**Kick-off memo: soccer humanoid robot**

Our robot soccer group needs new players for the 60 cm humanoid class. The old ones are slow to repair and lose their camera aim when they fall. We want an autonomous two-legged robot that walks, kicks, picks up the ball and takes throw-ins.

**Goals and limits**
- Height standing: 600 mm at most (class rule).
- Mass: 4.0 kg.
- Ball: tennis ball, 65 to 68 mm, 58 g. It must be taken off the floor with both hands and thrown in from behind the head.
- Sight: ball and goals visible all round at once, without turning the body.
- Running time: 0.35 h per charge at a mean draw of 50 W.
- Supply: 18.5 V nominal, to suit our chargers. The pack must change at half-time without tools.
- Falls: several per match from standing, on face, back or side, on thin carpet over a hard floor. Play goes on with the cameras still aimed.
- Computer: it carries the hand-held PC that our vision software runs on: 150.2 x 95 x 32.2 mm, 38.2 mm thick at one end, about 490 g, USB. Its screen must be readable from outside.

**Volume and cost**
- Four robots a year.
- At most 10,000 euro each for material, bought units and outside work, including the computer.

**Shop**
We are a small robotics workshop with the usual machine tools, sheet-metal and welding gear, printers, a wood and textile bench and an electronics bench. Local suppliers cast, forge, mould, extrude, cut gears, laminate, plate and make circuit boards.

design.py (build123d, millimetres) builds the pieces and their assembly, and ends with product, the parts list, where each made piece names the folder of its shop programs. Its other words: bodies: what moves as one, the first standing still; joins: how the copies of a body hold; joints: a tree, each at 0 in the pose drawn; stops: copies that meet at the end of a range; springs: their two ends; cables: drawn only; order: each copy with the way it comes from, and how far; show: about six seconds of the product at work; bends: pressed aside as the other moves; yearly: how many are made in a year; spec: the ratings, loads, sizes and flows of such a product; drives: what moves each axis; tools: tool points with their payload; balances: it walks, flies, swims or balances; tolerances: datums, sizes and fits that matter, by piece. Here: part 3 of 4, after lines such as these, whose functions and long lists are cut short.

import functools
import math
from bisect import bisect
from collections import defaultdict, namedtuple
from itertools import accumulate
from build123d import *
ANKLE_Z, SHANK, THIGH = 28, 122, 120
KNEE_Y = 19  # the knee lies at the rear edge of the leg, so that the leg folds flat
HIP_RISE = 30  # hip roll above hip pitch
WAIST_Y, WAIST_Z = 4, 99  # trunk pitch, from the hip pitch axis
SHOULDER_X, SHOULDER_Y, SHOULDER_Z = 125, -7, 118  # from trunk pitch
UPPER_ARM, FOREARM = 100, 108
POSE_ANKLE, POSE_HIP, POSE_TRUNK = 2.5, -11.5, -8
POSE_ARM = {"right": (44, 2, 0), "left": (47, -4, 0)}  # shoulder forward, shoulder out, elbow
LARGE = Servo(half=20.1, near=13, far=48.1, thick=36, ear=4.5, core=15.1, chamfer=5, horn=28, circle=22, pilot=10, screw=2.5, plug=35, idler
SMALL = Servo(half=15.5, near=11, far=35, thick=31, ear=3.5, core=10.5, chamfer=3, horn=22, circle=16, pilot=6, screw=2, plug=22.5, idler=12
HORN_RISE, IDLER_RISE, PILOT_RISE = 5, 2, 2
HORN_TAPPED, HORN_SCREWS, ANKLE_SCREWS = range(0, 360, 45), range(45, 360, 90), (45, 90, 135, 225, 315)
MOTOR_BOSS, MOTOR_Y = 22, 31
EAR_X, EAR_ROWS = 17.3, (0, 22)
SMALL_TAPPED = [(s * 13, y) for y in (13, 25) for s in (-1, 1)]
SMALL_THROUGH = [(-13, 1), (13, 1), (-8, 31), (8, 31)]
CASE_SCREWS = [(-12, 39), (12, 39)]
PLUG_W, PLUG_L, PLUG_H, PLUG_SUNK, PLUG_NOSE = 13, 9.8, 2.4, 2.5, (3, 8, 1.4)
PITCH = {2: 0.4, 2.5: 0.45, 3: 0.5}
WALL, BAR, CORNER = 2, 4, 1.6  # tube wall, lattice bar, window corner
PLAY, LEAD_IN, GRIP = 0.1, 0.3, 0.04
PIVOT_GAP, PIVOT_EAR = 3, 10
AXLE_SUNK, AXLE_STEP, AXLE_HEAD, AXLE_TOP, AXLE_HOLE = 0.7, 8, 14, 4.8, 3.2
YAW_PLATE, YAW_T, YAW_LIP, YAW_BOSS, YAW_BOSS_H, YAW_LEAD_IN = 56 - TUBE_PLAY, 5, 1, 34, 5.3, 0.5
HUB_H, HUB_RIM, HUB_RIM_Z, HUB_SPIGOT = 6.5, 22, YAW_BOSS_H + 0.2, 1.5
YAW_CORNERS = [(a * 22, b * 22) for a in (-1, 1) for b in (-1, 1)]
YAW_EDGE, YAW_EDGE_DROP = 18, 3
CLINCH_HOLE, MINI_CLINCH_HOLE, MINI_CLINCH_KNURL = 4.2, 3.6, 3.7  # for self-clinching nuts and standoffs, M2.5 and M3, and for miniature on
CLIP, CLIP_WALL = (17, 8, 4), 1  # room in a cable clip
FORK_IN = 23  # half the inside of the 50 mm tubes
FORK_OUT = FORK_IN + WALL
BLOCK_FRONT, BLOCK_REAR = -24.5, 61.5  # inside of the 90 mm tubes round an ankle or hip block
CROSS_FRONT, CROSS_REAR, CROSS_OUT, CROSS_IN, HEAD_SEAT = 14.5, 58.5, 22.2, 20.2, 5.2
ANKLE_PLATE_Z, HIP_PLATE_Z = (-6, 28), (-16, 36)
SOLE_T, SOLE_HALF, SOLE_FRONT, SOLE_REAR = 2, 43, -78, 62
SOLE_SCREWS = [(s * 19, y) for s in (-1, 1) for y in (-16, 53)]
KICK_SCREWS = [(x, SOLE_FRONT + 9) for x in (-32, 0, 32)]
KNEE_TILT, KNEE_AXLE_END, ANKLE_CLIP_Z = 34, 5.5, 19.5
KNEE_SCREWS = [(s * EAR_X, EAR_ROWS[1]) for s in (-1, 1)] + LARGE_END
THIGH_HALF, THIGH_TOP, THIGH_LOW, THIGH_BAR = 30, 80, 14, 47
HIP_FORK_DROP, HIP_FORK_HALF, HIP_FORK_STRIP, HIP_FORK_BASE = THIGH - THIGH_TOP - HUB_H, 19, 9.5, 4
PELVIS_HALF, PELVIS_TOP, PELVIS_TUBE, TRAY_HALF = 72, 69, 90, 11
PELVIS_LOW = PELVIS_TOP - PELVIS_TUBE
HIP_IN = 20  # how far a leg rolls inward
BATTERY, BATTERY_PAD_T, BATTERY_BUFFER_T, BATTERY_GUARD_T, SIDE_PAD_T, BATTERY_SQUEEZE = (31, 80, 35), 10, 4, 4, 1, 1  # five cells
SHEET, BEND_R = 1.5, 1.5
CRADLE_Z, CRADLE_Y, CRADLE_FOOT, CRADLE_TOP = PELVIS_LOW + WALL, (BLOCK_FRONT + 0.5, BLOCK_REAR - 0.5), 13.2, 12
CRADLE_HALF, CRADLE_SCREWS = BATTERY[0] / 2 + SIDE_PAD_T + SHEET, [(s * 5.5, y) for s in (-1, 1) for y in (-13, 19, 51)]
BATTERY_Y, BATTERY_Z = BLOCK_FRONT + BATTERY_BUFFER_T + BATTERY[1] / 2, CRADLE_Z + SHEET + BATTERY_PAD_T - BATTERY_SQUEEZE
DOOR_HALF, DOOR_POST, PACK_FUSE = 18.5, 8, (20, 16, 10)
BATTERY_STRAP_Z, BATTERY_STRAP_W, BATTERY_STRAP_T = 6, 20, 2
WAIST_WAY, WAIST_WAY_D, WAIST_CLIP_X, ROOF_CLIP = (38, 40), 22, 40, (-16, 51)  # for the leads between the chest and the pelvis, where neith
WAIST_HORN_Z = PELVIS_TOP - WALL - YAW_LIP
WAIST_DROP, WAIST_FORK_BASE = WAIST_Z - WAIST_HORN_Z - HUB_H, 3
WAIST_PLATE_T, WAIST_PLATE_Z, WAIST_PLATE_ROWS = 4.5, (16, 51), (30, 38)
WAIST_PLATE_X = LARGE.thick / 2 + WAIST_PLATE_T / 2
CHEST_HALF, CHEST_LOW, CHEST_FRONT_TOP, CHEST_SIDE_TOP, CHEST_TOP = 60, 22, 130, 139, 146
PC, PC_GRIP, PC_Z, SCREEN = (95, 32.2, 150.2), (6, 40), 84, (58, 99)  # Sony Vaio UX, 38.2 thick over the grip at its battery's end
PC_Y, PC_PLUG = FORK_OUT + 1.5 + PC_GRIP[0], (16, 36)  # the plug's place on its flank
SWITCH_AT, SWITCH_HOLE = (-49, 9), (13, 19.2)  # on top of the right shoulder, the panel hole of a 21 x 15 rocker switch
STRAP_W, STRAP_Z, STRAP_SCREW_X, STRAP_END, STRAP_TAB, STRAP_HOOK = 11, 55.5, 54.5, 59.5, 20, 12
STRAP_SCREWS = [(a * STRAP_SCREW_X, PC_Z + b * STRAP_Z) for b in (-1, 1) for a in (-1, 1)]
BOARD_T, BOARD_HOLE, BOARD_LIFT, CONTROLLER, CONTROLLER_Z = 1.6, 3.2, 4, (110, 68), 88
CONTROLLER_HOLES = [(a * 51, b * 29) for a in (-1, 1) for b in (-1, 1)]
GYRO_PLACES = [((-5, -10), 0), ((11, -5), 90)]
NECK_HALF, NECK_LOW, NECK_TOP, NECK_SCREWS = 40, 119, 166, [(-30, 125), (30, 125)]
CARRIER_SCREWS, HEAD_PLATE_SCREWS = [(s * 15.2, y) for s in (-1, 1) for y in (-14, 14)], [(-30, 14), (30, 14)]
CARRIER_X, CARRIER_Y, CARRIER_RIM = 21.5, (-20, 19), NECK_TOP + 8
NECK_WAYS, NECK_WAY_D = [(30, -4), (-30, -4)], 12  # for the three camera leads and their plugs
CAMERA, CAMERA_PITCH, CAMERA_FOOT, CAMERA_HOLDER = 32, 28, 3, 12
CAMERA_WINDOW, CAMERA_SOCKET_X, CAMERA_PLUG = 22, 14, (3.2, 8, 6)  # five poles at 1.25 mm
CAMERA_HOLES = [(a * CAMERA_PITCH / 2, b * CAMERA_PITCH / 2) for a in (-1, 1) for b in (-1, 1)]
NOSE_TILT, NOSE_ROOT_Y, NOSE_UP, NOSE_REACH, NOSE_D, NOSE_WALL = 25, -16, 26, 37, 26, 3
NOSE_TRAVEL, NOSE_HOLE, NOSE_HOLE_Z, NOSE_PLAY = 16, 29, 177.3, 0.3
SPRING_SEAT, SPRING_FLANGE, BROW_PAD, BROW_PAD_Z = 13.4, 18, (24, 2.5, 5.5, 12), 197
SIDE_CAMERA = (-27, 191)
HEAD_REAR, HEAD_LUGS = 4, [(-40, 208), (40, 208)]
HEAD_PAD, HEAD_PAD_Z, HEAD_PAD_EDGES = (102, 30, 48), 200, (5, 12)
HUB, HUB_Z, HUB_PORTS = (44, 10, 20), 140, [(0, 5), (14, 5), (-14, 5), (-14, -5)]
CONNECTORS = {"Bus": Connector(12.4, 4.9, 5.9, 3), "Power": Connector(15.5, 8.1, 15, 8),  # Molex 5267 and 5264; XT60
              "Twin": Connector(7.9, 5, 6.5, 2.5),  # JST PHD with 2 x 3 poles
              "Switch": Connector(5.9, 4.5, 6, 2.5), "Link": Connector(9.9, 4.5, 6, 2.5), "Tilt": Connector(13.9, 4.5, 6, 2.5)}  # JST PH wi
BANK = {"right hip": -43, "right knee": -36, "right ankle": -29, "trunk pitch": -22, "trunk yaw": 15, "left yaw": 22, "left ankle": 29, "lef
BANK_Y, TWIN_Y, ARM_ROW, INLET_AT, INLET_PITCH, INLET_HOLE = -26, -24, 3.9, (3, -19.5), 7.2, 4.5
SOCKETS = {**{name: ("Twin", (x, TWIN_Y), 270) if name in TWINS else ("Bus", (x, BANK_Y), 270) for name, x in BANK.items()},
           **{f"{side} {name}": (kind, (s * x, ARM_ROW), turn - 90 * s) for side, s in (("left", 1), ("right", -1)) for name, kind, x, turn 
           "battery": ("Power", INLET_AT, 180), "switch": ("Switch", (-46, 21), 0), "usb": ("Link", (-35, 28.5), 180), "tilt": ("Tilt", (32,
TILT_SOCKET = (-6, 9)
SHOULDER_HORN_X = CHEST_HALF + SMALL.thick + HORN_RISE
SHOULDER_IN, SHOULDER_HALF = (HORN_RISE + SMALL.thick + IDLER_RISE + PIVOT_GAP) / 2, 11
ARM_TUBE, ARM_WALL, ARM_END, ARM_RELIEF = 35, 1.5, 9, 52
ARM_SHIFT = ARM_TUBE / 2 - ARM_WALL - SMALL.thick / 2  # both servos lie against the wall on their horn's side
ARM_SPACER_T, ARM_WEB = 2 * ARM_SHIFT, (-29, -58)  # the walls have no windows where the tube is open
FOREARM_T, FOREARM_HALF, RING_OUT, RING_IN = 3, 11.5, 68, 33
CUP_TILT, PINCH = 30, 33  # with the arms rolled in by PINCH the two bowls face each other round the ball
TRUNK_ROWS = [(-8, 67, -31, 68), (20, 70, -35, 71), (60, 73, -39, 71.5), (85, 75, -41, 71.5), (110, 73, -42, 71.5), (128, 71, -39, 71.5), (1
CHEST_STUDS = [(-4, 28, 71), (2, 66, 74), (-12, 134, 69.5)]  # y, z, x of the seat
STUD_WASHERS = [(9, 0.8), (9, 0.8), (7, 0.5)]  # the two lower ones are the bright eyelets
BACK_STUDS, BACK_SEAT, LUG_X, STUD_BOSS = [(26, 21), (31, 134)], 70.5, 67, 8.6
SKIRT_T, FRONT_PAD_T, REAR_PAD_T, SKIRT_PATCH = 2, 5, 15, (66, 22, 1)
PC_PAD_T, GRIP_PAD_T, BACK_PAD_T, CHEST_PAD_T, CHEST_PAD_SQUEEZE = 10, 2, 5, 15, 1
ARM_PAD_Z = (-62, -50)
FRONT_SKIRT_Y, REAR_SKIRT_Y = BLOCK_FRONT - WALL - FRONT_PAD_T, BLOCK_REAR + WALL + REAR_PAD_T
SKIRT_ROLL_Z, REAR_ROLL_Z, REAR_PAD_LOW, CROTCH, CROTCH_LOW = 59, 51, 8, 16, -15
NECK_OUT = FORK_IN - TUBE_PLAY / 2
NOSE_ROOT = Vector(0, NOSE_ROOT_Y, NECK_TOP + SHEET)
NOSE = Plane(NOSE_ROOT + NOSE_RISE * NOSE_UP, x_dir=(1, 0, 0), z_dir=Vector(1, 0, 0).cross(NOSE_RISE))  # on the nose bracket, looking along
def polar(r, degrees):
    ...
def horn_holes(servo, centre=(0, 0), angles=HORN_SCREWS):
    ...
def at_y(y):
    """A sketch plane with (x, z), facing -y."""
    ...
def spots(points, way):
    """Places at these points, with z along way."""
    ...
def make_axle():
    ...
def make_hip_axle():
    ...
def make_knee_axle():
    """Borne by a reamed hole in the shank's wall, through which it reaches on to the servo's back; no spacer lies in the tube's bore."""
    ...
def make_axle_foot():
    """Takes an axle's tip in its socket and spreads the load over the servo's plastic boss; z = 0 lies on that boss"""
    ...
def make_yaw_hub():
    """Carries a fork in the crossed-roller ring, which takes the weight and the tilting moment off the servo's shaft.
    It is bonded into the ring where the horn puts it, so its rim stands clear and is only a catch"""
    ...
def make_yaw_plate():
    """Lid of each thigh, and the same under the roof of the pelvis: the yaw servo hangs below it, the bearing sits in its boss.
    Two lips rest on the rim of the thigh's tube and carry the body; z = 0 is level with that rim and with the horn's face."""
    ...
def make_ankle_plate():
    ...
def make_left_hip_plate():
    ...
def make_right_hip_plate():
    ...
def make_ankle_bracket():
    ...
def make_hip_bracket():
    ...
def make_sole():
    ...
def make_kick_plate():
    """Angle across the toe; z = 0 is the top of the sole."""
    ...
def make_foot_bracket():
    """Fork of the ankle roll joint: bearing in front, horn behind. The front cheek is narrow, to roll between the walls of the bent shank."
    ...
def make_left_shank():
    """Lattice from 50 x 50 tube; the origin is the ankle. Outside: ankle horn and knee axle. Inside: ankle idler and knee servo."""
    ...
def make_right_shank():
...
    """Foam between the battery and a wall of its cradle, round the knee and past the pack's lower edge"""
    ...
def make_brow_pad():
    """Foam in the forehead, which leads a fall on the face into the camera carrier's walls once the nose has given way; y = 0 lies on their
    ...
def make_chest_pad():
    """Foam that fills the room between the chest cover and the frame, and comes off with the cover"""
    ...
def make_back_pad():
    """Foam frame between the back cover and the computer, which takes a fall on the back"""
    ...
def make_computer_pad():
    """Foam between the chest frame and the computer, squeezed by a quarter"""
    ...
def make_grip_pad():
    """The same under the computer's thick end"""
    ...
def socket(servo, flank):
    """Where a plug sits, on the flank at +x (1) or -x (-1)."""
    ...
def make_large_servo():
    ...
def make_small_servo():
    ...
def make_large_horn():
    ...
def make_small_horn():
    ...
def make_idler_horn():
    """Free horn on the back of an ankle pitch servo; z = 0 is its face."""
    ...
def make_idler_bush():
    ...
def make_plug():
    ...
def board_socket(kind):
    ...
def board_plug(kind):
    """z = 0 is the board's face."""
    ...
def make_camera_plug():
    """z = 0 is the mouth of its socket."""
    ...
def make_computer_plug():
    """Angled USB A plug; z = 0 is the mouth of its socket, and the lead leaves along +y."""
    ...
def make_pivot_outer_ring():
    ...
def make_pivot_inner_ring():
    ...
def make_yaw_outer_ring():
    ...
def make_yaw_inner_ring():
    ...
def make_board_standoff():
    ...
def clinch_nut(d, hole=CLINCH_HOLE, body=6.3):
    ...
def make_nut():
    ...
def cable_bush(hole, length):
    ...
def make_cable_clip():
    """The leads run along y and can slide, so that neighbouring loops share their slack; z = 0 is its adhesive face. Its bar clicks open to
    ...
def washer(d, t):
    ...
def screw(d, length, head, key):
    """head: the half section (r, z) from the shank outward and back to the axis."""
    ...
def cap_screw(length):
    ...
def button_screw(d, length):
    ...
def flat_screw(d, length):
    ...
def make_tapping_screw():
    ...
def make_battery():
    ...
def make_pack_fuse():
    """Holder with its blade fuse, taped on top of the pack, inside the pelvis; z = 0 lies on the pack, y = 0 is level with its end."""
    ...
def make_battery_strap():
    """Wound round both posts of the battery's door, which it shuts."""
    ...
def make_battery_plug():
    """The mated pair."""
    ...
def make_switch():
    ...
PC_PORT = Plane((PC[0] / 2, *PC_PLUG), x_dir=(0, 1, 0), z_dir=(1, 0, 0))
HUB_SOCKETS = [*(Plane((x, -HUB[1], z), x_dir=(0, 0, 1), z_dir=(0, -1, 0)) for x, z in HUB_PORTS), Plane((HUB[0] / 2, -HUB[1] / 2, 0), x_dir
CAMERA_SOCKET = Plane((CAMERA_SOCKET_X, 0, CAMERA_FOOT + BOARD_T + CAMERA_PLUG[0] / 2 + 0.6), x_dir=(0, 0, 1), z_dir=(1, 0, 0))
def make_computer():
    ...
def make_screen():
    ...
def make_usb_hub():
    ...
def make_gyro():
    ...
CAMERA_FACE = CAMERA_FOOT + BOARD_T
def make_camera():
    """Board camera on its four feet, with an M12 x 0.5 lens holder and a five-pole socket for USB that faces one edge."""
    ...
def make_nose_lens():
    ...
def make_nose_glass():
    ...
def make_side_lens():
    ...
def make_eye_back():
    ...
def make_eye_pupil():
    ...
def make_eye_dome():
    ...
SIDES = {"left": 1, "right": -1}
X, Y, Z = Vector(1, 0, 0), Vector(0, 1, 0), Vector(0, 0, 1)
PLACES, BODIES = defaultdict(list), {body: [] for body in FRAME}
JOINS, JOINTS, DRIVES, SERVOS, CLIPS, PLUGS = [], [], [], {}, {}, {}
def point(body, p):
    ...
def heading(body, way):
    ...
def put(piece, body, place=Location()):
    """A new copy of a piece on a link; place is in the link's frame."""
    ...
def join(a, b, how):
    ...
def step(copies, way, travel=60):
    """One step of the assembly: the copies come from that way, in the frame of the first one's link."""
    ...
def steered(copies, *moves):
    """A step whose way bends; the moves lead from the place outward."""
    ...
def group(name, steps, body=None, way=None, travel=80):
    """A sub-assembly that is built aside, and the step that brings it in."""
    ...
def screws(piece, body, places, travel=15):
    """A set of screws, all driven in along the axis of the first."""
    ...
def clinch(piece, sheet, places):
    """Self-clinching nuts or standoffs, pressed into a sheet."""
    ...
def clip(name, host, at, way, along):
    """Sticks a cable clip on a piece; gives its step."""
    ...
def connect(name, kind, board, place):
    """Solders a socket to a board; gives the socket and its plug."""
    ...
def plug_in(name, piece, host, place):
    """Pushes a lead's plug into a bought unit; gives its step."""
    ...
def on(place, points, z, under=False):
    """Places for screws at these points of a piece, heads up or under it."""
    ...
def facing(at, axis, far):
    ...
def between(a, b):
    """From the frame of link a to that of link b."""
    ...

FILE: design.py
class Joint:
    """One driven axis. The servo's case sits on link case, its horn on the other of the two links."""

    def __init__(self, name, servo, parent, child, case, place, axis, limits, pose=0, plugs=(-1, 1), clock=0):
        size = "Large" if servo is LARGE else "Small"
        self.servo, self.link, self.other = servo, case, child if case == parent else parent
        self.place, self.horn_place = place, between(case, self.other) * place
        turn = pose * (1 if case == parent else -1) * (1 if Plane(place).z_dir.dot(Vector(axis)) > 0 else -1)
        self.horn_place = self.horn_place * Rot(0, 0, turn + clock)
        self.case, self.horn = put(f"{size} servo", case, place), put(f"{size} horn", self.other, self.horn_place)
        self.plugs = {flank: put("Bus plug", case, place * socket(servo, flank)) for flank in plugs}
        for plug in self.plugs.values():
            join(plug, self.case, "press")  # pushed in by hand, held by its friction lock
        JOINTS.append({"name": name, "type": "hinge", "on": parent, "moves": child, "at": point(case, place.position), "axis": heading(case, axis), "range": [v - pose for v in limits]})
        # peak is the stall torque; for steady motion the servo's maker allows a fifth of it, and the servo cuts out when it overheats.
        peak, speed = (6.3, 370) if servo is LARGE else (3.6, 460)
        DRIVES.append({"joint": name, "by": [self.case.name, self.horn.name], "rated": round(peak / 5, 2), "peak": peak, "speed": speed})
        self.name, SERVOS[name] = name, self

    def plug_steps(self):
        """A large servo's plugs slide in from its far end, a small one's from the side."""
        return [step(plug, Plane(plug.place).x_dir, 25) if self.servo is LARGE else step(plug, Plane(plug.place).z_dir, 10) for plug in self.plugs.values()]

    def foot(self, host, span):
        """Bonds the foot for the axle of the cheek that lies span from the horn."""
        foot = put("Axle foot", self.link, self.place * Pos(0, 0, PIVOT_GAP - span) * Rot(180, 0, 0))
        join(foot, host, "glue")
        return step(foot, -Plane(self.place).z_dir, 5)

    def unit(self, way=None, path=None, span=None, plugged=True):
        """The servo with its leads plugged in, and with span the axle's foot on its back, brought in as one."""
        steps = [{"put": [self.case.name, self.horn.name]}, *(self.plug_steps() if plugged else []), *([self.foot(self.case, span)] if span else [])]
        if self.servo is LARGE:
            steps.append(self.case_screws("Case screw", CASE_SCREWS, -2))  # these come with the servo
        steps = group(f"{self.name} servo", steps, self.link if way else None, way)
        if path:
            steps[1]["path"] = [heading(self.link, move) for move in path]
        return steps

    def horn_screws(self, piece=None, grip=WALL, angles=HORN_SCREWS, seat=Location()):
        return screws(piece or ("Servo screw" if self.servo is LARGE else "Small servo screw"), self.other, on(self.horn_place * seat, horn_holes(self.servo, angles=angles), grip))

    def idler(self, seat):
        """A second horn that runs free on the servo's back."""
        parts = [put("Idler bush", self.link, self.place * seat), put("Idler horn", self.other, self.horn_place * seat)]
        return [step(parts, -Plane(self.place).z_dir, 12), screws("Axle screw", self.link, [self.place * seat * Pos(0, 0, PILOT_RISE)], 20)]

    def case_screws(self, piece, points, grip, back=False):
        return screws(piece, self.link, on(self.place, points, -HORN_RISE - self.servo.thick - grip if back else grip - HORN_RISE, back))

    def pivot(self, fork, span, screw="Long axle screw", axle="Axle"):
        """Bearing, axle and screw in the fork's cheek that lies span from the horn."""
        seat = Pos(0, 0, -span) * Rot(180, 0, 0)
        outer, inner = put("Pivot outer ring", self.other, self.horn_place * seat), put("Pivot inner ring", self.link, self.place * seat)
        axle, way = put(axle, self.link, self.place * seat), -Plane(self.place).z_dir
        join(outer, fork, "glue")  # retaining compound
        return [step([inner, outer], way, 10), step(axle, way, 12), screws(screw, self.link, [self.place * seat * Pos(0, 0, AXLE_TOP)], 30)]

    def yaw_bearing(self, fixing=()):
        """The steps that put in the yaw plate with its bearing, and the hub. The hub centres the servo by its horn before the servo's screws are driven."""
        plate, outer, inner = put("Yaw plate", self.link, self.place), put("Yaw outer ring", self.link, self.place), put("Yaw inner ring", self.other, self.horn_place)
        hub = put("Yaw hub", self.other, self.horn_place)
        join(outer, plate, "glue")
        join(inner, hub, "glue")
        lid = group(f"{self.name} lid", [{"put": [plate.name]}, step([outer, inner], Z, 10)], self.link, Z, 20)
        return [*lid, *fixing, step(hub, Z, 12), self.case_screws("Yaw servo screw", SMALL_TAPPED, YAW_T + YAW_LIP)]


def servo_block(pitch, roll, plates, bracket, rear_rows, span=None):
    """Two servos at right angles, tied by two plates, with the bracket for the roll axle in front. The plugs go in last, and come out with the block whole."""
    body, grip = pitch.link, LARGE.thick / 2 + WALL
    steps = [*pitch.unit(span=span, plugged=False), *roll.unit(Y, plugged=False)]
    for s, plate in zip((1, -1), plates):
        steps += [step(put(plate[0], body, plate[1]), X * s, 20), screws("Servo screw", body, spots([(s * grip, EAR_X, z) for z in EAR_ROWS], X * s)),
                  screws("Servo screw", body, spots([(s * EAR_X, CROSS_REAR, z) for z in rear_rows], Y))]
    steps.append(step(bracket := put(bracket, body), -Y, 20))
    steps += [screws("Servo screw", body, spots([(s * (grip + PLAY / 2), -EAR_X, z) for z in EAR_ROWS], X * s)) for s in (1, -1)]
    return [*steps, roll.foot(bracket, BLOCK_REAR - BLOCK_FRONT), *pitch.plug_steps(), *roll.plug_steps()]


def leg(side):
    """One leg from the sole up to the hip block; gives its steps and the hip roll joint."""
    s = SIDES[side]
    hip, fork, thigh, shank, ankle, foot = (f"{side} {link}" for link in ("hip", "hip fork", "thigh", "shank", "ankle", "foot"))
    far = Vector(0, *tuple(polar(1, 270 - KNEE_TILT))[:2])
    # Not every pose within these ranges is free: rolling or turning in meets the other foot, the heel meets the hip unless the ankle bends with the knee,
    # and from 105 degrees the thigh's lid meets the cap of the hip's roll axle
    hip_roll = Joint(f"{side} hip roll", LARGE, "pelvis", hip, hip, facing((0, BLOCK_REAR, HIP_RISE), Y, -Z), Y * -s, (-HIP_IN, 45), plugs=(s,))
    hip_pitch = Joint(f"{side} hip pitch", LARGE, hip, fork, hip, facing((s * FORK_IN, 0, 0), X * s, Z), -X, (-30, 110), POSE_HIP, plugs=(s,))
    yaw = Joint(f"{side} thigh yaw", SMALL, fork, thigh, thigh, facing((0, 0, THIGH_TOP), Z, X * -s), Z * s, (-45, 45), plugs=(s,))
    knee = Joint(f"{side} knee", LARGE, thigh, shank, shank, facing((-s * (FORK_IN + HORN_RISE), KNEE_Y, SHANK), X * -s, far), X, (0, 140), plugs=(-s,), clock=-s * KNEE_TILT)
    # Toes up until the kick plate nears the shank, in the full squat; toes down until the roll servo nears the shank's front bar.
    # The foot rolls all the way up to 45 degrees of toes up, 14 degrees at 60 and 4 in the full squat
    ankle_pitch = Joint(f"{side} ankle pitch", LARGE, shank, ankle, ankle, facing((s * FORK_IN, 0, 0), X * s, Z), -X, (-44, 74), POSE_ANKLE, plugs=(-s,))
    ankle_roll = Joint(f"{side} ankle roll", LARGE, ankle, foot, ankle, facing((0, BLOCK_REAR, 0), Y, Z), Y * -s, (-30, 30), plugs=(-s,))

    bracket = put("Foot bracket", foot)
    foot_steps = [{"put": [put("Sole", foot, Pos(0, 0, -ANKLE_Z)).name]}, step(bracket, Z), step(put("Kick plate", foot, Pos(0, 0, SOLE_T - ANKLE_Z)), Z),
                  screws("Sole screw", foot, on(Location(), SOLE_SCREWS + KICK_SCREWS, -ANKLE_Z, True)), screws("Nut", foot, on(Location(), SOLE_SCREWS + KICK_SCREWS, SOLE_T + WALL - ANKLE_Z), 5)]
    ankle_steps = servo_block(ankle_pitch, ankle_roll, [("Ankle plate", Location()), ("Ankle plate", Pos(0, 0, sum(ANKLE_PLATE_Z)) * Rot(0, 180, 0))], "Ankle bracket", EAR_ROWS)
    idler = Pos(0, 0, -2 * FORK_IN) * Rot(0, 180, 0)
    ankle_steps += ankle_pitch.idler(idler)
    hip_steps = servo_block(hip_pitch, hip_roll, [("Left hip plate", Location()), ("Right hip plate", Location())], "Hip bracket", [HIP_RISE - z for z in EAR_ROWS], 2 * FORK_IN)
    hip_steps.append(clip(f"{side} hip", hip_pitch.case, (s * (LARGE.thick / 2 + 3), 0, MOTOR_Y), X * s, Z))

    shank_tube = put(f"{side.title()} shank", shank)
    shank_steps = [{"put": [shank_tube.name]}, *knee.unit(path=[X * s * 7.5, Z * 70]), knee.case_screws("Servo screw", KNEE_SCREWS, WALL)]
    clip(f"{side} knee", knee.case, (knee.place * Pos(s * -10, 13, -HORN_RISE - LARGE.thick)).position, X * s, far)
    shank_steps.append(steered([CLIPS[f"{side} knee"]], X * s * 3, Z * 40))

    thigh_tube, hip_fork = put(f"{side.title()} thigh", thigh), put("Hip fork", fork, Rot(0, 0, 90 - 90 * s))
    lid_screws = [screws("Lid screw", thigh, spots([(x, b * THIGH_HALF, THIGH_TOP - YAW_EDGE_DROP) for x in (-YAW_EDGE, YAW_EDGE)], Y * b)) for b in (-1, 1)]
    thigh_steps = [{"put": [thigh_tube.name]}, *yaw.unit(path=[X * s * 8, Z * 50]), *yaw.yaw_bearing(lid_screws), step(hip_fork, Z, 10), yaw.horn_screws("Hub screw", HUB_H + HIP_FORK_BASE),
                   clip(f"{side} thigh", yaw.case, (s * SMALL.near, 0, THIGH_TOP - 30), X * s, Z) | {"from": heading(thigh, -Z), "travel": 60}]

    steps = [*group(ankle, ankle_steps), *group(foot, foot_steps, foot, -Z), ankle_roll.horn_screws(), *ankle_roll.pivot(bracket, BLOCK_REAR - BLOCK_FRONT, "Axle screw"),
             *group(shank, shank_steps, shank, Z), ankle_pitch.horn_screws(angles=ANKLE_SCREWS), ankle_pitch.horn_screws(angles=ANKLE_SCREWS, seat=idler),
             clip(f"{side} ankle", shank_tube, (-s * FORK_OUT, 0, ANKLE_CLIP_Z), X * -s, Z),
             *group(thigh, thigh_steps, thigh, Z), knee.horn_screws(), *knee.pivot(thigh_tube, 2 * (THIGH_HALF - WALL), "Knee axle screw", "Knee axle"),
             *group(hip, hip_steps, fork, Z), hip_pitch.horn_screws(), *hip_pitch.pivot(hip_fork, 2 * FORK_IN)]
    return steps, hip_roll


def arm(side, pitch):
    """One arm, from the shoulder's pitch horn out."""
    s = SIDES[side]
    shoulder, upper, fore = (f"{side} {link}" for link in ("shoulder", "upper arm", "forearm"))
    forward, out, bend = POSE_ARM[side]
    turn = Rot(0, 0, 90 - 90 * s)  # both arms have the same frame pieces, turned about
    # The arm rolls all the way in from 75 to 142 degrees of pitch; lower down it meets the trunk first, higher up the head
    roll = Joint(f"{side} shoulder roll", SMALL, shoulder, upper, upper, turn * facing((0, SHOULDER_IN, 0), Y, -Z), Y * -s, (-PINCH - 2, 90), out, plugs=(-1,))
    elbow = Joint(f"{side} elbow", SMALL, upper, fore, upper, turn * facing((SHOULDER_IN, -ARM_SHIFT, -UPPER_ARM), X, Z), -X, (0, 130), bend, plugs=(-1,))
    fork, tube, pad = put("Shoulder fork", shoulder, turn), put("Upper arm", upper, turn * Pos(-ARM_SHIFT, -ARM_SHIFT, 0)), put("Arm pad", upper, turn * Pos(0, 0, ARM_PAD_Z[0]))
    forearm, cup = put("Forearm", fore, elbow.horn_place), put("Ball cup", fore, elbow.horn_place * Pos(0, -FOREARM, 0) * Rot(0, 180, 0) * CUP_SEAT.inverse())
    sleeve, spacer = put(f"{side.title()} sleeve", upper), put("Arm spacer", upper, roll.place * Pos(0, 0, -HORN_RISE - SMALL.thick - ARM_SPACER_T))
    join(pad, tube, "glue")
    join(cup, forearm, "glue")
    join(sleeve, pad, "glue")  # hook-and-loop tape, so that it peels off the servos' screws
    steps = [{"put": [tube.name]}, step(pad, Z), *roll.unit(Z, span=2 * SHOULDER_IN), roll.case_screws("Small servo screw", SMALL_TAPPED, ARM_WALL),
             step(spacer, X * -s, 40), roll.case_screws("Arm screw", SMALL_TAPPED, ARM_WALL + ARM_SPACER_T, True), *elbow.unit(-Z), elbow.case_screws("Small servo screw", SMALL_TAPPED, ARM_WALL),
             step(forearm, X * s, 10), elbow.horn_screws(grip=FOREARM_T), step(cup, X * -s, 30)]
    return [step(fork, X * s, 10), pitch.horn_screws(), *group(f"{side} arm", steps, shoulder, X * s), roll.horn_screws(), *roll.pivot(fork, 2 * SHOULDER_IN), {"put": [sleeve.name], "in_place": "wound"}]


SIDE_CAMERAS = [facing((s * CARRIER_X, *SIDE_CAMERA), X * s, Z * s) for s in (1, -1)]  # both with their sockets to the rear


def head():
    """Neck and cameras. All of it is fixed on the trunk but the nose, which gives way in a fall."""
    t, n = "trunk", "nose"
    neck, hub = put("Neck", t), put("USB hub", t, Pos(0, NECK_OUT - WALL, HUB_Z))
    steps = [{"put": [neck.name]}, step(clinch("Small clinch nut", neck, on(Location(), HEAD_PLATE_SCREWS, NECK_TOP - WALL, True)), -Z, 10),
             *(step(clinch("Small clinch nut", neck, spots([(x, b * (NECK_OUT - WALL), z) for x, z in NECK_SCREWS], Y * -b)), Y * -b, 10) for b in (-1, 1))]
    bushes = [put("Neck bush", t, Pos(*way, NECK_TOP)) for way in NECK_WAYS]
    cameras = []

    def mounted(bracket, link, places, grip, fixing):
        mount = [{"put": [put(bracket, link).name]}]
        for place in places:
            cameras.append(camera := put("Camera", link, place))
            mount += [step(camera, Plane(place).z_dir, 40), screws(fixing, link, on(place, CAMERA_HOLES, CAMERA_FACE)), screws("Nut", link, on(place, CAMERA_HOLES, -grip, True), 5),
                      plug_in(f"camera {len(cameras) - 1}", "Camera plug", camera, place * CAMERA_SOCKET.location)]
        return mount

    steps += [step(bushes, Z, 10), *group("camera carrier", mounted("Camera carrier", t, SIDE_CAMERAS, SHEET, "Camera screw"), t, Z),
              step(put("Nose guide", t, Pos(0, 0, NOSE_ROOT.Z)), Y), screws("Carrier screw", t, on(Location(), CARRIER_SCREWS, NECK_TOP - WALL, True)), step(hub, X, 70)]
    steps += [plug_in(f"hub {k}", "Camera plug", hub, hub.place * port.location) for k, port in enumerate(HUB_SOCKETS)]
    steps += group("nose bracket", mounted("Nose bracket", n, [NOSE.location * Rot(0, 0, 90)], NOSE_WALL, "Nose camera screw"), n, Y)
    plate, seat = put("Head plate", t), put("Spring seat", t, SPRING_AXIS.location)
    steps += [step(put("Nose spring", t, SPRING_AXIS.location), Y, 20), *group("head plate", [{"put": [plate.name]}, step(seat, Y, 10)], t, Y, 30),
              screws("Frame screw", t, on(Location(), HEAD_PLATE_SCREWS, NECK_TOP + SHEET))]
    JOINTS.append({"name": n, "type": "slide", "on": t, "moves": n, "at": point(t, NOSE_ROOT), "axis": heading(t, Y), "range": [0, NOSE_TRAVEL], "holds_by": "load"})
    for bush in bushes:
        join(bush, neck, "press")
    join(hub, neck, "glue")
    join(seat, plate, "glue")
    return steps, plate


def face(plate):
    """Head cover with nose, eyes and smile, and the pad behind."""
    t = "trunk"
    cover, pad = put("Head cover", t), put("Head pad", t, facing((0, HEAD_REAR + SHEET, HEAD_PAD_Z), Y, Z))
    smile, lens, glass = put("Smile", t, SMILE.location), put("Nose lens", "nose", NOSE.location), put("Nose glass", "nose", NOSE.location)
    brow = put("Brow pad", t, Pos(0, SIDE_CAMERA[0] - CAMERA / 2 - 1, BROW_PAD_Z))
    join(brow, cover, "glue")
    steps = [*group("head cover", [{"put": [cover.name]}, step(brow, Y, 60)], t, -Y, 70), screws("Cover screw", t, spots([(x, HEAD_REAR + SHEET, z) for x, z in HEAD_LUGS], Y)), step(pad, Y, 20),
              step([lens, glass], NOSE.z_dir, 30), *(step(put("Side lens", t, place), Plane(place).z_dir, 25) for place in SIDE_CAMERAS), step(smile, SMILE.z_dir, 10)]
    for eye in EYES:
        parts = [put(piece, t, eye.location) for piece in ("Eye back", "Eye pupil", "Eye dome")]
        steps.append(step(parts, eye.z_dir, 10))
        join(parts[0], cover, "glue")
    join(smile, cover, "glue")
    join(glass, lens, "glue")
    join(pad, plate, "glue")  # hook-and-loop tape, so that it peels off the cover's screws
    return steps


CONTROLLER_PLACE = facing((0, FORK_IN - BOARD_LIFT, CONTROLLER_Z), -Y, Z)
TILT_PLACE = Pos(0, 0, WAIST_PLATE_Z[1])
BATTERY_PLUG = Vector(-58, REAR_SKIRT_Y - 8, REAR_PAD_LOW - CONNECTORS["Power"].w / 2)


def trunk(pitch, shoulders):
    """Chest frame with its three servos, boards, head and computer."""
    t = "trunk"
    steps = pitch.unit(span=2 * FORK_IN)
    for s in (1, -1):
        steps += [step(put("Waist plate", t, Rot(0, 0, 90 - 90 * s) * Pos(LARGE.thick / 2, 0, 0)), X * s, 10), pitch.case_screws("Servo screw", KNEE_SCREWS, WALL, s < 0)]
    tilt, frame = put("Tilt board", t, TILT_PLACE), put("Chest frame", t)
    gyros = [put("Gyroscope", t, TILT_PLACE * Pos(*at, BOARD_T) * Rot(0, 0, turn)) for at, turn in GYRO_PLACES]
    for gyro in gyros:
        join(gyro, tilt, "solder")
    header, plug = connect("tilt board", "Tilt", tilt, TILT_PLACE * Pos(*TILT_SOCKET, BOARD_T))
    steps += [step(tilt, Z, 10), step([*gyros, header], Z, 10), step(plug, Z, 10), screws("Frame screw", t, on(TILT_PLACE, [(-WAIST_PLATE_X, 0), (WAIST_PLATE_X, 0)], BOARD_T))]
    inside = CHEST_HALF - WALL
    fitted = [{"put": [frame.name]}, steered(clinch("Small clinch nut", frame, spots([(x, FORK_IN, z) for x, z in STRAP_SCREWS], -Y)), Y * -8, Z * 130),
              step(clinch("Board standoff", frame, on(CONTROLLER_PLACE, CONTROLLER_HOLES, -BOARD_LIFT - WALL)), Y, 10)]
    for side, s in SIDES.items():
        fitted += [steered(clinch("Clinch nut", frame, spots([(s * inside, y, z) for y, z, _ in CHEST_STUDS], X * -s)), X * -s * 8, Z * 130), clip(f"{side} waist", frame, (s * WAIST_CLIP_X, FORK_IN, CHEST_LOW + 6), -Y, Z) | {"from": heading(t, -Z), "travel": 15}]
        fitted.append(steered(clinch("Miniature clinch nut", frame, on(shoulders[side].place, SMALL_THROUGH, -HORN_RISE - SMALL.thick - WALL, True)), X * -s * 8, Z * 130))
    steps += group("chest frame", fitted, t, Z)
    steps += [screws(piece, t, spots([(s * WAIST_PLATE_X, b * FORK_OUT, z) for s in (-1, 1) for z in WAIST_PLATE_ROWS], Y * b)) for b, piece in ((-1, "Frame screw"), (1, "Flush screw"))]
    for side, shoulder in shoulders.items():
        s = SIDES[side]
        steps += [*shoulder.unit(X * s), screws("Shoulder screw", t, on(shoulder.place, SMALL_THROUGH, -HORN_RISE), 40),
                  clip(f"{side} shoulder", shoulder.case, (s * (CHEST_HALF + 6), SHOULDER_Y, SHOULDER_Z - SMALL.far), -Z, X)]
    board = put("Controller board", t, CONTROLLER_PLACE)
    headers, plugs = zip(*(connect(name, kind, board, CONTROLLER_PLACE * Pos(*at, BOARD_T) * Rot(0, 0, turn)) for name, (kind, at, turn) in SOCKETS.items()))
    steps += [{"group": "controller", "steps": [{"put": [board.name]}, step(headers, -Y, 10)]}, {"put": ["@controller"], "path": [heading(t, Y * -1.5), heading(t, Z * 100)]},
              screws("Frame screw", t, on(CONTROLLER_PLACE, CONTROLLER_HOLES, BOARD_T), 50), steered(plugs, Y * -9, Z * 110)]
    head_steps, head_plate = head()
    steps += [*group("head", head_steps, t, Z), *(screws("Frame screw", t, spots([(x, b * FORK_OUT, z) for x, z in NECK_SCREWS], Y * b)) for b in (-1, 1))]
    pads, pc = [put("Computer pad", t, at_y(FORK_OUT + PC_PAD_T).location), put("Grip pad", t, at_y(FORK_OUT + GRIP_PAD_T).location)], Pos(0, PC_Y, PC_Z)
    computer, screen = put("Computer", t, pc), put("Screen", t, pc)
    for pad in pads:
        join(pad, frame, "glue")
    join(screen, computer, "glue")
    steps += [step(pads, Y, 10), step([computer, screen], Y, 40), plug_in("computer", "Computer plug", computer, pc * PC_PORT.location)]
    for b in (-1, 1):
        z = PC_Z + b * STRAP_Z
        steps += [step(put("Computer strap", t, Pos(0, 0, z) * Rot(0, 90 - 90 * b, 0)), Y, 40), screws("Frame screw", t, spots([(s * STRAP_SCREW_X, FORK_OUT + SHEET, z) for s in (-1, 1)], Y))]
    return steps, head_plate


def lined(name, at, way):
    """A trunk cover with its foam, brought on as one."""
    cover, pad = put(f"{name} cover", "trunk"), put(f"{name} pad", "trunk", at_y(at).location)
    join(pad, cover, "glue")
    return cover, group(f"{name.lower()} cover", [{"put": [cover.name]}, step(pad, -way, 60)], "trunk", way)


def battery_steps(pelvis):
    """The steps for the cradle with its foam, and those for the pack, which slides in at the door and is shut in by a strap."""
    p, pack = pelvis.body, Pos(0, BATTERY_Y, BATTERY_Z)
    cradle, bed, buffer = put("Battery cradle", p), put("Battery pad", p, Pos(0, 0, CRADLE_Z + SHEET)), put("Battery buffer", p, pack * at_y(-BATTERY[1] / 2).location)
    sides = [put("Side pad", p, Pos(0, BATTERY_Y, 0) * Rot(0, 0, turn)) for turn in (0, 180)]
    battery, fuse, strap = put("Battery", p, pack), put("Pack fuse", p, pack * Pos(0, BATTERY[1] / 2, BATTERY[2])), put("Battery strap", p, Pos(0, BLOCK_REAR, BATTERY_STRAP_Z))
    for pad in (bed, *sides):
        join(pad, cradle, "glue")
    join(buffer, pelvis, "glue")
    join(fuse, battery, "glue")
    join(strap, pelvis, "tie")
    bay = [*group("cradle", [{"put": [cradle.name]}, step(sides, Z, 25)], p, X), screws("Cradle screw", p, on(Location(), CRADLE_SCREWS, PELVIS_LOW, True)),
           steered([put("Nut", p, at) for at in on(Location(), CRADLE_SCREWS, CRADLE_Z + SHEET)], Z * 12, Y * 100), steered([bed], Z * 12, Y * 90), steered([buffer], Z, Y * 90)]
    return bay, [*group("pack", [{"put": [battery.name]}, step(fuse, Z, 10)], p, Y, 90), {"put": [strap.name], "in_place": "tied"}]


def robot():
    p, t = "pelvis", "trunk"
    pelvis = put("Pelvis", p)
    yaw = Joint("trunk yaw", SMALL, p, "waist", p, facing((0, WAIST_Y, WAIST_HORN_Z), Z, Y), Z, (-60, 60), plugs=(1,))
    pitch = Joint("trunk pitch", LARGE, "waist", t, t, facing((FORK_IN, 0, 0), X, Z), X, (-20, 70), POSE_TRUNK, plugs=(-1,))
    shoulders = {side: Joint(f"{side} shoulder pitch", SMALL, t, f"{side} shoulder", t, facing((s * SHOULDER_HORN_X, SHOULDER_Y, SHOULDER_Z), X * s, -Z), -X, (-90, 180), POSE_ARM[side][0], plugs=(-s,)) for side, s in SIDES.items()}
    fork, guard = put("Waist fork", "waist"), put("Battery guard", p, yaw.place * Pos(0, 0, -HORN_RISE - SMALL.thick - BATTERY_GUARD_T))
    join(guard, yaw.case, "glue")
    bushes = [put("Waist bush", p, Pos(s * WAIST_WAY[0], WAIST_WAY[1], PELVIS_TOP)) for s in (1, -1)]
    for bush in bushes:
        join(bush, pelvis, "press")
    drive = group("waist drive", [*yaw.unit(), *yaw.yaw_bearing(), step(guard, -Z, 10)])
    drive[1]["path"] = [heading(p, Z * -9), heading(p, X * 110)]
    bay, pack = battery_steps(pelvis)
    steps = [{"put": [pelvis.name]}, *bay, *drive, screws("Frame screw", p, on(yaw.place, YAW_CORNERS, WALL + YAW_LIP)), step(bushes, Z, 10), clip("roof", pelvis, (*ROOF_CLIP, PELVIS_TOP), Z, X),
             step(fork, Z, 10), yaw.horn_screws("Hub screw", HUB_H + WAIST_FORK_BASE), *pack]
    for side in SIDES:
        leg_steps, roll = leg(side)
        steps += [*group(f"{side} leg", leg_steps, p, -Z), roll.horn_screws(), *roll.pivot(pelvis, BLOCK_REAR - BLOCK_FRONT, "Axle screw", "Hip axle")]
    trunk_steps, head_plate = trunk(pitch, shoulders)
    steps += [*group(t, trunk_steps, "waist", Z), pitch.horn_screws(), *pitch.pivot(fork, 2 * FORK_IN)]
    for name, way, place in (("Front", -Y, at_y(BLOCK_FRONT - WALL)), ("Rear", Y, at_y(REAR_SKIRT_Y))):
        pad, skirt = put(f"{name} pad", p, place.location), put(f"{name} skirt", p)
        join(pad, pelvis, "glue")
        join(skirt, pad, "glue")  # along its top only, so that it lifts off the screws and the battery's door
        steps += [step(pad, way, 20), step(skirt, way, 30)]
    plug, patch = put("Battery plug", p, Pos(BATTERY_PLUG)), put("Skirt patch", p, Pos(0, 0, REAR_ROLL_Z - 60) * at_y(REAR_SKIRT_Y + SKIRT_T + SKIRT_PATCH[2]).location)
    join(plug, pad, "glue")  # only the robot's half; the battery's half pulls off
    join(patch, skirt, "glue")
    tab = put("Skirt tab", p)
    join(tab, skirt, "glue")
    join(tab, pelvis, "glue")
    chest, chest_steps = lined("Chest", CHEST_PAD_SQUEEZE - FORK_OUT, -Y)
    switch = put("Power switch", t, Pos(*SWITCH_AT, TRUNK_ROWS[-1][0]) * Rot(0, 0, 90))
    join(switch, chest, "snap")
    steps += [step(plug, -X, 40), step(patch, Y, 10), step(tab, Y + Z, 10), *chest_steps, step(switch, Z, 25)]
    for s in (1, -1):
        seats = spots([(s * x, y, z) for y, z, x in CHEST_STUDS], X * s)
        steps += [step([put(piece, t, seat) for piece, seat in zip(("Eyelet washer", "Eyelet washer", "Stud washer"), seats)], X * s, 10),
                  step([put(piece, t, seat * Pos(0, 0, rise)) for piece, seat, (_, rise) in zip(("Stud screw", "Long stud screw", "Stud screw"), seats, STUD_WASHERS)], X * s, 20)]
    steps += [*lined("Back", PC_Y + PC[1] + BACK_PAD_T, Y)[1], *(screws("Cover screw", t, spots([(s * BACK_SEAT, y, z) for y, z in BACK_STUDS], X * s)) for s in (1, -1))]
    steps += face(head_plate)
    for side, shoulder in shoulders.items():
        steps += arm(side, shoulder)
    return steps


ORDER = robot()


# ================================================================ cables
LEAD_D, TWIN_D, USB_D, MAIN_D = 3.1, 3.5, 2.4, 3.2  # four wires AWG 22; four of AWG 22 and a pair of AWG 28; USB; one wire AWG 14
LEAD_PITCH = (LEAD_D + TWIN_D) / 2
LANES = {"trunk yaw": -2, "yaw": -1, "ankle": 0, "knee": 1, "hip": 2}  # side by side at the waist, from the inside out
WAIST_LOOP = [("trunk", (32, 21, 6), (4, -2, -1)), ("trunk", (27, 36, -6), (2, -1, -3)), ("pelvis", (40, 47, 81), (4, -1, -4)),  # link, the middle lane, the step to the next
              ("pelvis", (60, 40, 86), (4, -3, -3)), ("pelvis", (58, 25, 93), (2, -1, -3)), ("pelvis", (42, 22, 89), (3, 1, -2))]


def lead(*stations, d=LEAD_D, finish="black rubber"):
    """A cable through (link, point) or (link, point, direction); without a direction it runs smoothly on."""
    points = [Vector(point(link, at)) for link, at, *_ in stations]
    through = []
    for k, (link, at, *way) in enumerate(stations):
        run = Vector(heading(link, way[0])) if way else (points[k + 1] - points[k]).normalized() + (points[k] - points[k - 1]).normalized()
        through.append([link, point(link, at), [round(v, 3) for v in run.normalized()]])
    return {"d": d, "finish": finish, "through": through}


def groove(name, flank, along, way):
    """A station in the groove of a servo's flank, heading for its far end (1) or its near end (-1)."""
    joint = SERVOS[name]
    seat = Plane(joint.place * socket(joint.servo, flank))
    return joint.link, seat.from_local_coords((along - joint.servo.plug, 0, 1.8)), seat.x_dir * way


def into(name, flank, way):
    return groove(name, flank, SERVOS[name].servo.plug - way * PLUG_W / 2, way)


def out_of(name, flank, way):
    return groove(name, flank, SERVOS[name].servo.plug + way * PLUG_W / 2, way)


def at_plug(name, rise, way=1, beside=0):
    """Leaving (1) or reaching (-1) a plug that stands so high."""
    seat = Plane(PLUGS[name].place)
    return PLUGS[name].body, seat.from_local_coords((beside, 0, rise)), seat.z_dir * way


def on_board(name, way=1, beside=0):
    kind = CONNECTORS[SOCKETS[name][0] if name in SOCKETS else "Tilt"]
    return at_plug(name, kind.h + kind.grip, way, beside)


def in_clip(name, way, beside=0, along=0):
    seat = Plane(CLIPS[name].place)
    return CLIPS[name].body, seat.from_local_coords((beside, way * along, CLIP_WALL + CLIP[2] / 2)), seat.y_dir * way


def through_clip(name, way, beside):
    """Straight through it, where the lead bends close to both its ends."""
    return [in_clip(name, way, beside, k * (CLIP[1] / 2 - 1)) for k in (-1, 1)]

def to_the_waist(name, side, lane):
    """From a socket of the board's lower bank to the clip in the chest."""
    x = SIDES[side] * (WAIST_CLIP_X + lane * LEAD_PITCH)
    return [on_board(name), ("trunk", (BANK[name] + 0.7 * (x - BANK[name]), -3, 54)), *through_clip(f"{side} waist", -1, SIDES[side] * lane * LEAD_PITCH)]


def down_the_waist(name, side, lane):
    """On from there, in a loop that is long enough for both trunk axes and stays over the roof, to the bush in the pelvis."""
    s = SIDES[side]
    loop = [(link, (s * (x + lane * u), y + lane * v, z + lane * w)) for link, (x, y, z), (u, v, w) in WAIST_LOOP]
    return [*to_the_waist(name, side, lane), *loop, ("pelvis", (s * (WAIST_WAY[0] + lane * LEAD_PITCH), WAIST_WAY[1], PELVIS_TOP - 1), -Z)]


def leg_leads(side, yaw_feed):
    """Leads to the hip, the knee, the ankle and the yaw servo. The last three cross the hip on its outside, over the pitch axis, in a free bow from a clip on the hip to one in the thigh, or to the yaw servo itself."""
    s = SIDES[side]
    hip, thigh, shank, ankle = (f"{side} {link}" for link in ("hip", "thigh", "shank", "ankle"))
    roll, pitch, yaw, knee, ankle_pitch, ankle_roll = (f"{side} {axis}" for axis in ("hip roll", "hip pitch", "thigh yaw", "knee", "ankle pitch", "ankle roll"))
    feed = lambda name: down_the_waist(f"{side} {name}", side, LANES[name])
    under_the_roof = lambda name: [*feed(name), ("pelvis", (s * (WAIST_WAY[0] + LANES[name] * LEAD_PITCH), 24, 54 + LANES[name]))]

    def past_the_hip(lane):
        y = lane * LEAD_PITCH
        return [("pelvis", (s * 46, 5, 57 - y)), (hip, (s * 8, y + 2, 54), X * s), (hip, (s * 21, y, 48)), in_clip(f"{side} hip", -1, -s * y), (hip, (s * 32, y + 3, 8)), (thigh, (s * 38, y + 7, 92)), (thigh, (s * 29, y + 8, 67))]

    def past_the_ankle():
        """Out through the shank's inner wall and down its outside, in a bow round the pitch axis; it enters the ankle block behind all that the shank sweeps, far from both cross bars."""
        return [(shank, (s * -11, -17, 76)), (shank, (s * -24, -15, 68)), (shank, (s * -29, -8, 52)), (shank, (s * -29, -1, 34)), in_clip(f"{side} ankle", -1), (ankle, (s * -30.5, 6, 3.5)), (ankle, (s * -38, 19, -2)),
                (ankle, (s * -33, 36, -2)), (ankle, (s * -25, 49, 3)), (ankle, (s * -17.5, 48.5, 17)), (ankle, (s * -19.5, 43.5, 41.5)), (ankle, (s * -12, 35.5, 53.5)), (ankle, (s * 10, 33, 53))]

    return [
        lead(*feed("hip"), (hip, (0, 44, 54)), (hip, (s * 21, 43, 48)), (hip, (s * 31, 35, 28)), (hip, (s * 31, 30, 6)), (hip, (s * (LARGE.core + PLUG_H), 30, HIP_RISE - LARGE.plug), X * -s), d=TWIN_D),
        lead(out_of(roll, s, -1), (hip, (s * 17, 33, 24)), (hip, (s * 18, 37, 41)), (hip, (s * 10, 37, 52)), (hip, (s * -2, 30, 58)), (hip, (s * -7.5, 19.5, 53.5)), into(pitch, s, -1)),
        lead(*under_the_roof("knee"), *past_the_hip(-1), *through_clip(f"{side} thigh", -1, s * 2), (thigh, (s * 10, -11, 35)), (thigh, (s * -8, -20, 33)), (thigh, (s * -22, -5, 34)), (thigh, (s * -15, 14, 36)), (thigh, (s * 2, 16.5, 27.5)),
             groove(knee, -s, 6, 1), into(knee, -s, 1)),
        lead(*under_the_roof("ankle"), *past_the_hip(0), *through_clip(f"{side} thigh", -1, s * -2), (thigh, (s * 8, -2, 34)), (thigh, (s * 3, -15, 24)), (thigh, (s * 15, -22, 22)), (thigh, (s * 24, -9, 28)), (thigh, (s * 22, 8, 28)), (thigh, (s * 18, 13, 14)),
             in_clip(f"{side} knee", 1), (shank, (s * 20, -9, 92)), (shank, (s * 10, -16, 79)), *past_the_ankle(), into(ankle_roll, -s, -1), d=TWIN_D),
        lead(*(yaw_feed or under_the_roof("yaw")), *past_the_hip(1), groove(yaw, s, -9, 1), into(yaw, s, 1)),
        # On under the block, and up behind the ankle bracket to the pitch servo's front plug.
        lead(out_of(ankle_roll, -s, -1), (ankle, (s * 18, 34.5, -3)), (ankle, (s * 17, 26, -13.5)), (ankle, (s * 2.5, 13, -15)), (ankle, (s * -4.5, -8.5, -19.5)), (ankle, (s * -7, -17, -13)), (ankle, (s * -8.5, -17, 9)),
             into(ankle_pitch, -s, 1)),
    ]


def arm_leads(side):
    s = SIDES[side]
    pitch, roll, elbow = (f"{side} {axis}" for axis in ("shoulder pitch", "shoulder roll", "elbow"))
    upper = f"{side} upper arm"
    return [
        lead(on_board(f"{side} shoulder"), ("trunk", (s * 45, -4, 85)), ("trunk", (s * 53, -4, 76)), ("trunk", (s * 64, 4, 77)), into(pitch, -s, -1)),
        lead(on_board(f"{side} arm"), ("trunk", (s * 35, -7, 86)), ("trunk", (s * 52, -10, 79)), in_clip(f"{side} shoulder", s), ("trunk", (s * 77, 1, 78)), ("trunk", (s * 78, 21, 79)), ("trunk", (s * 89, 30, 77)), ("trunk", (s * 98, 16, 74)),
             ("trunk", (s * 91, -8, 73)), ("trunk", (s * 89, -25, 79)), (upper, (s * -(SMALL.core + PLUG_H), s * -7, -SMALL.plug), X * s), d=TWIN_D),
        lead(out_of(roll, -1, 1), groove(roll, -1, SMALL.far - 2, 1), (upper, (s * -8, s * -9, -47)), groove(elbow, -1, SMALL.far + 2, -1), into(elbow, -1, -1)),
    ]


def trunk_leads():
    t, p, rise = "trunk", "pelvis", CAMERA_PLUG[2] / 2
    leads = [lead(on_board("trunk pitch"), (t, (-20, -8, 63)), (t, (-11, -17, 57)), groove("trunk pitch", -1, 46, -1), into("trunk pitch", -1, -1)),
             lead(*down_the_waist("trunk yaw", "left", LANES["trunk yaw"]), (p, (31, 26, 49)), (p, (31, 5, 45)), (p, (21, -4, 41)), groove("trunk yaw", 1, 6, 1), into("trunk yaw", 1, 1), d=TWIN_D),
             lead(on_board("tilt"), (t, (26, -3, 108)), (t, (4, -1, 88)), (t, (-9, 7, 75)), on_board("tilt board", -1, -4), d=USB_D),
             lead(on_board("usb"), (t, (-30, -2, 121)), (t, (-19, -2, 131)), at_plug("hub 3", rise, -1), d=USB_D),
             lead(at_plug("hub 4", rise), (t, (41, 16, 144)), (t, (50, 26, 153)), (t, (52, 43, 147)), (t, (PC[0] / 2 + 4.5, PC_Y + PC_PLUG[0], PC_Z + PC_PLUG[1] + 10), -Z), d=USB_D)]
    leads += [lead(at_plug(f"camera {camera}", rise), (t, (s * 28, -0.5, 182.5)), (t, (s * 29, -3.5, 165)), (t, (s * 22, -5, 149)), at_plug(f"hub {camera + 1}", rise, -1), d=USB_D) for camera, s in enumerate((1, -1))]
    # The nose camera's lead crosses the head in a bow that takes up the nose's travel.
    leads.append(lead(at_plug("camera 2", rise), ("nose", (0.5, -37.5, 214.5)), *((t, at) for at in ((6, -20, 214), (20, -8, 212), (33, -5, 196), (32.5, -5, 165), (24, -10, 150), (7, -7, 146))), at_plug("hub 0", rise, -1), d=USB_D))
    # The switch's wires are 150 mm long and lie in a loop in the chest: they reach out through its hole in the deck, and let the chest cover come right off.
    leads += [lead(on_board("switch", 1, s), (t, (SWITCH_AT[0] + 5 + s, -5, 106)), (t, (-32, -14 - s, 101)), (t, (-6, -14 - s, 101)), (t, (3, -14 - s, 110)), (t, (-6, -14 - s, 119)), (t, (-36, -14 - s, 117)),
                   (t, (SWITCH_AT[0] + 1, -2 + s * 2, 119 - s)), (t, (SWITCH_AT[0], SWITCH_AT[1] + s * 3.5, TRUNK_ROWS[-1][0] - 17), Z), d=1.3) for s in (-1, 1)]
    red, black = {"d": MAIN_D, "finish": "#a01822 plastic"}, {"d": MAIN_D}
    pack_end, pole = BATTERY_Y + BATTERY[1] / 2, INLET_PITCH / 2
    plug = lambda end, up: (p, BATTERY_PLUG + (11.5 * end, 0, pole * up), -X)

    def up_the_waist(s):
        """Behind the right bush, through the clip on the roof, in a loop to the clip in the chest, and on to the board's inlet."""
        by = s * LEAD_PITCH / 2
        return [(p, (-42, 55 + by, 72)), in_clip("roof", 1, -by), (p, (10, 53 + by, 73)), (p, (21, 49 + by, 86)), (t, (9, 39 + by, 3)), (t, (-14, 33 + by, -2)),
                (t, (-30 - by, 25, 8)), in_clip("right waist", 1, -(by - 1.5 * LEAD_PITCH)),
                (t, (-33 - by, 10, 44)), (t, (-30 - by, -8, 54)), (t, (-19, -19, 66 + by)), (t, (-4 + 3 * s, -17, 68 + by)), on_board("battery", -1, -pole * s)]

    return leads + [
        lead((p, (-4, pack_end, BATTERY_Z + BATTERY[2] + PACK_FUSE[2] / 2), Y), (p, (-10, 72, 24)), (p, (-20, 73, 8)), (p, (-32, 71, BATTERY_PLUG.Z + pole), -X), plug(1, 1), **red),
        lead((p, (6, pack_end, BATTERY_Z + BATTERY[2] - 4), Y), (p, (0, 72, 15)), (p, (-14, 72, 0)), plug(1, -1), **black),
        lead(plug(-1, 1), (p, (-84, 71, 12)), (p, (-86, 68, 35)), (p, (-88, 75, 68)), (p, (-82, 65, 86)), (p, (-66, 47, 79)), *up_the_waist(-1), **red),
        lead(plug(-1, -1), (p, (-85, 69, 4)), (p, (-86, 65, 30)), (p, (-80, 64, 58)), (p, (-71, 54, 73)), *up_the_waist(1), **black),
    ]


CABLES = [
    *trunk_leads(),
    *leg_leads("left", None),
    *leg_leads("right", [out_of("trunk yaw", 1, 1), *(("pelvis", at) for at in ((10, 43, 41), (0, 47, 43), (-13, 42, 44), (-19, 26, 44), (-26, 8, 46)))]),
    *arm_leads("left"),
    *arm_leads("right"),
]


def copies(piece, shape):
    return [place * shape for place in PLACES[piece]]


if __name__ == "__main__":
    assembly = Compound(children=[
        *copies("Pelvis", make_pelvis()),  # Pelvis
        *copies("Battery cradle", make_battery_cradle()),  # Battery cradle
        *copies("Waist fork", make_waist_fork()),  # Waist fork
        *copies("Chest frame", make_chest_frame()),  # Chest frame
        *copies("Waist plate", make_waist_plate()),  # Waist plate
        *copies("Yaw plate", make_yaw_plate()),  # Yaw plate
        *copies("Yaw hub", make_yaw_hub()),  # Yaw hub
        *copies("Axle", make_axle()),  # Axle
        *copies("Hip axle", make_hip_axle()),  # Hip axle
        *copies("Knee axle", make_knee_axle()),  # Knee axle
        *copies("Axle foot", make_axle_foot()),  # Axle foot
        *copies("Hip fork", make_hip_fork()),  # Hip fork
        *copies("Left hip plate", make_left_hip_plate()),  # Left hip plate
        *copies("Right hip plate", make_right_hip_plate()),  # Right hip plate
        *copies("Hip bracket", make_hip_bracket()),  # Hip bracket
        *copies("Left thigh", make_left_thigh()),  # Left thigh
        *copies("Right thigh", make_right_thigh()),  # Right thigh
        *copies("Left shank", make_left_shank()),  # Left shank
        *copies("Right shank", make_right_shank()),  # Right shank
        *copies("Ankle plate", make_ankle_plate()),  # Ankle plate
        *copies("Ankle bracket", make_ankle_bracket()),  # Ankle bracket
        *copies("Foot bracket", make_foot_bracket()),  # Foot bracket
        *copies("Sole", make_sole()),  # Sole
        *copies("Kick plate", make_kick_plate()),  # Kick plate
        *copies("Shoulder fork", make_shoulder_fork()),  # Shoulder fork
        *copies("Upper arm", make_upper_arm()),  # Upper arm
        *copies("Arm spacer", make_arm_spacer()),  # Arm spacer
        *copies("Forearm", make_forearm()),  # Forearm
        *copies("Ball cup", make_ball_cup()),  # Ball cup
        *copies("Arm pad", make_arm_pad()),  # Arm pad
        *copies("Left sleeve", make_left_sleeve()),  # Left sleeve
        *copies("Right sleeve", make_right_sleeve()),  # Right sleeve
        *copies("Computer strap", make_computer_strap()),  # Computer strap
        *copies("Computer pad", make_computer_pad()),  # Computer pad
        *copies("Grip pad", make_grip_pad()),  # Grip pad
        *copies("Controller board", make_controller_board()),  # Controller board
        *copies("Tilt board", make_tilt_board()),  # Tilt board
        *copies("Neck", make_neck()),  # Neck
        *copies("Camera carrier", make_camera_carrier()),  # Camera carrier
        *copies("Nose bracket", make_nose_bracket()),  # Nose bracket
        *copies("Nose guide", make_nose_guide()),  # Nose guide
        *copies("Nose spring", make_nose_spring()),  # Nose spring
        *copies("Spring seat", make_spring_seat()),  # Spring seat
        *copies("Brow pad", make_brow_pad()),  # Brow pad
        *copies("Head plate", make_head_plate()),  # Head plate
        *copies("Head cover", make_head_cover()),  # Head cover
        *copies("Head pad", make_head_pad()),  # Head pad
        *copies("Smile", make_smile()),  # Smile
        *copies("Chest cover", make_chest_cover()),  # Chest cover
        *copies("Back cover", make_back_cover()),  # Back cover
        *copies("Chest pad", make_chest_pad()),  # Chest pad
        *copies("Back pad", make_back_pad()),  # Back pad
        *copies("Battery pad", make_battery_pad()),  # Battery pad
        *copies("Battery buffer", make_battery_buffer()),  # Battery buffer
        *copies("Battery guard", make_battery_guard()),  # Battery guard
        *copies("Side pad", make_side_pad()),  # Side pad
        *copies("Front skirt", make_front_skirt()),  # Front skirt
        *copies("Front pad", make_front_pad()),  # Front pad
        *copies("Rear skirt", make_rear_skirt()),  # Rear skirt
        *copies("Skirt patch", make_skirt_patch()),  # Skirt patch
        *copies("Skirt tab", make_skirt_tab()),  # Skirt tab
        *copies("Rear pad", make_rear_pad()),  # Rear pad
        *copies("Large servo", make_large_servo()),  # Large servo
        *copies("Large horn", make_large_horn()),  # Large horn
        *copies("Small servo", make_small_servo()),  # Small servo
        *copies("Small horn", make_small_horn()),  # Small horn
        *copies("Idler horn", make_idler_horn()),  # Idler horn
        *copies("Idler bush", make_idler_bush()),  # Idler bush
        *copies("Neck bush", cable_bush(NECK_WAY_D, 4)),  # Neck bush
        *copies("Waist bush", cable_bush(WAIST_WAY_D, 4)),  # Waist bush
        *copies("Cable clip", make_cable_clip()),  # Cable clip
        *copies("Clinch nut", clinch_nut(3)),  # Clinch nut
        *copies("Small clinch nut", clinch_nut(2.5)),  # Small clinch nut
        *copies("Miniature clinch nut", clinch_nut(2, MINI_CLINCH_KNURL, 4.2)),  # Miniature clinch nut
        *copies("Nut", make_nut()),  # Nut
        *copies("Bus plug", make_plug()),  # Bus plug
        *copies("Bus socket", board_socket("Bus")),  # Bus socket
        *copies("Bus socket plug", board_plug("Bus")),  # Bus socket plug
        *copies("Twin socket", board_socket("Twin")),  # Twin socket
        *copies("Twin socket plug", board_plug("Twin")),  # Twin socket plug
        *copies("Power socket", board_socket("Power")),  # Power socket
        *copies("Power socket plug", board_plug("Power")),  # Power socket plug
        *copies("Switch socket", board_socket("Switch")),  # Switch socket
        *copies("Switch socket plug", board_plug("Switch")),  # Switch socket plug
        *copies("Link socket", board_socket("Link")),  # Link socket
        *copies("Link socket plug", board_plug("Link")),  # Link socket plug
        *copies("Tilt socket", board_socket("Tilt")),  # Tilt socket
        *copies("Tilt socket plug", board_plug("Tilt")),  # Tilt socket plug
        *copies("Camera plug", make_camera_plug()),  # Camera plug
        *copies("Computer plug", make_computer_plug()),  # Computer plug
        *copies("Pivot outer ring", make_pivot_outer_ring()),  # Pivot outer ring
        *copies("Pivot inner ring", make_pivot_inner_ring()),  # Pivot inner ring
        *copies("Yaw outer ring", make_yaw_outer_ring()),  # Yaw outer ring
        *copies("Yaw inner ring", make_yaw_inner_ring()),  # Yaw inner ring
        *copies("Board standoff", make_board_standoff()),  # Board standoff
        *copies("Battery", make_battery()),  # Battery
        *copies("Pack fuse", make_pack_fuse()),  # Pack fuse
        *copies("Battery strap", make_battery_strap()),  # Battery strap
        *copies("Battery plug", make_battery_plug()),  # Battery plug
        *copies("Power switch", make_switch()),  # Power switch
        *copies("Computer", make_computer()),  # Computer
        *copies("Screen", make_screen()),  # Screen
        *copies("USB hub", make_usb_hub()),  # USB hub
        *copies("Gyroscope", make_gyro()),  # Gyroscope
        *copies("Camera", make_camera()),  # Camera
        *copies("Nose lens", make_nose_lens()),  # Nose lens
        *copies("Nose glass", make_nose_glass()),  # Nose glass
        *copies("Side lens", make_side_lens()),  # Side lens
        *copies("Eye back", make_eye_back()),  # Eye back
        *copies("Eye pupil", make_eye_pupil()),  # Eye pupil
        *copies("Eye dome", make_eye_dome()),  # Eye dome
        *copies("Servo screw", button_screw(2.5, 6)),  # Servo screw
        *copies("Frame screw", button_screw(2.5, 6)),  # Frame screw
        *copies("Carrier screw", button_screw(2.5, 8)),  # Carrier screw
        *copies("Flush screw", flat_screw(2.5, 6)),  # Flush screw
        *copies("Stud screw", button_screw(3, 16)),  # Stud screw
        *copies("Long stud screw", button_screw(3, 20)),  # Long stud screw
        *copies("Stud washer", washer(*STUD_WASHERS[2])),  # Stud washer
        *copies("Eyelet washer", washer(*STUD_WASHERS[0])),  # Eyelet washer
        *copies("Small servo screw", cap_screw(6)),  # Small servo screw
        *copies("Arm screw", cap_screw(5)),  # Arm screw
        *copies("Case screw", cap_screw(6)),  # Case screw
        *copies("Camera screw", cap_screw(8)),  # Camera screw
        *copies("Nose camera screw", cap_screw(10)),  # Nose camera screw
        *copies("Yaw servo screw", cap_screw(10)),  # Yaw servo screw
        *copies("Hub screw", cap_screw(14)),  # Hub screw
        *copies("Shoulder screw", cap_screw(35)),  # Shoulder screw
        *copies("Lid screw", flat_screw(2, 6)),  # Lid screw
        *copies("Sole screw", flat_screw(2, 6)),  # Sole screw
        *copies("Cradle screw", flat_screw(2, 6)),  # Cradle screw
        *copies("Axle screw", flat_screw(3, 12)),  # Axle screw
        *copies("Long axle screw", flat_screw(3, 16)),  # Long axle screw
        *copies("Knee axle screw", flat_screw(3, 25)),  # Knee axle screw
        *copies("Cover screw", make_tapping_screw()),  # Cover screw
    ])


def made(material, finish, *pieces):
    return {piece: {"folder": piece.lower().replace(" ", "_"), "material": material, "finish": finish} for piece in pieces}


def threads(points, d, z0, z1, pitch=None, male=False):
    return [{"male": male, "d": d, "pitch": pitch or PITCH[d], "from": [x, y, z0], "to": [x, y, z1]} for x, y in points]
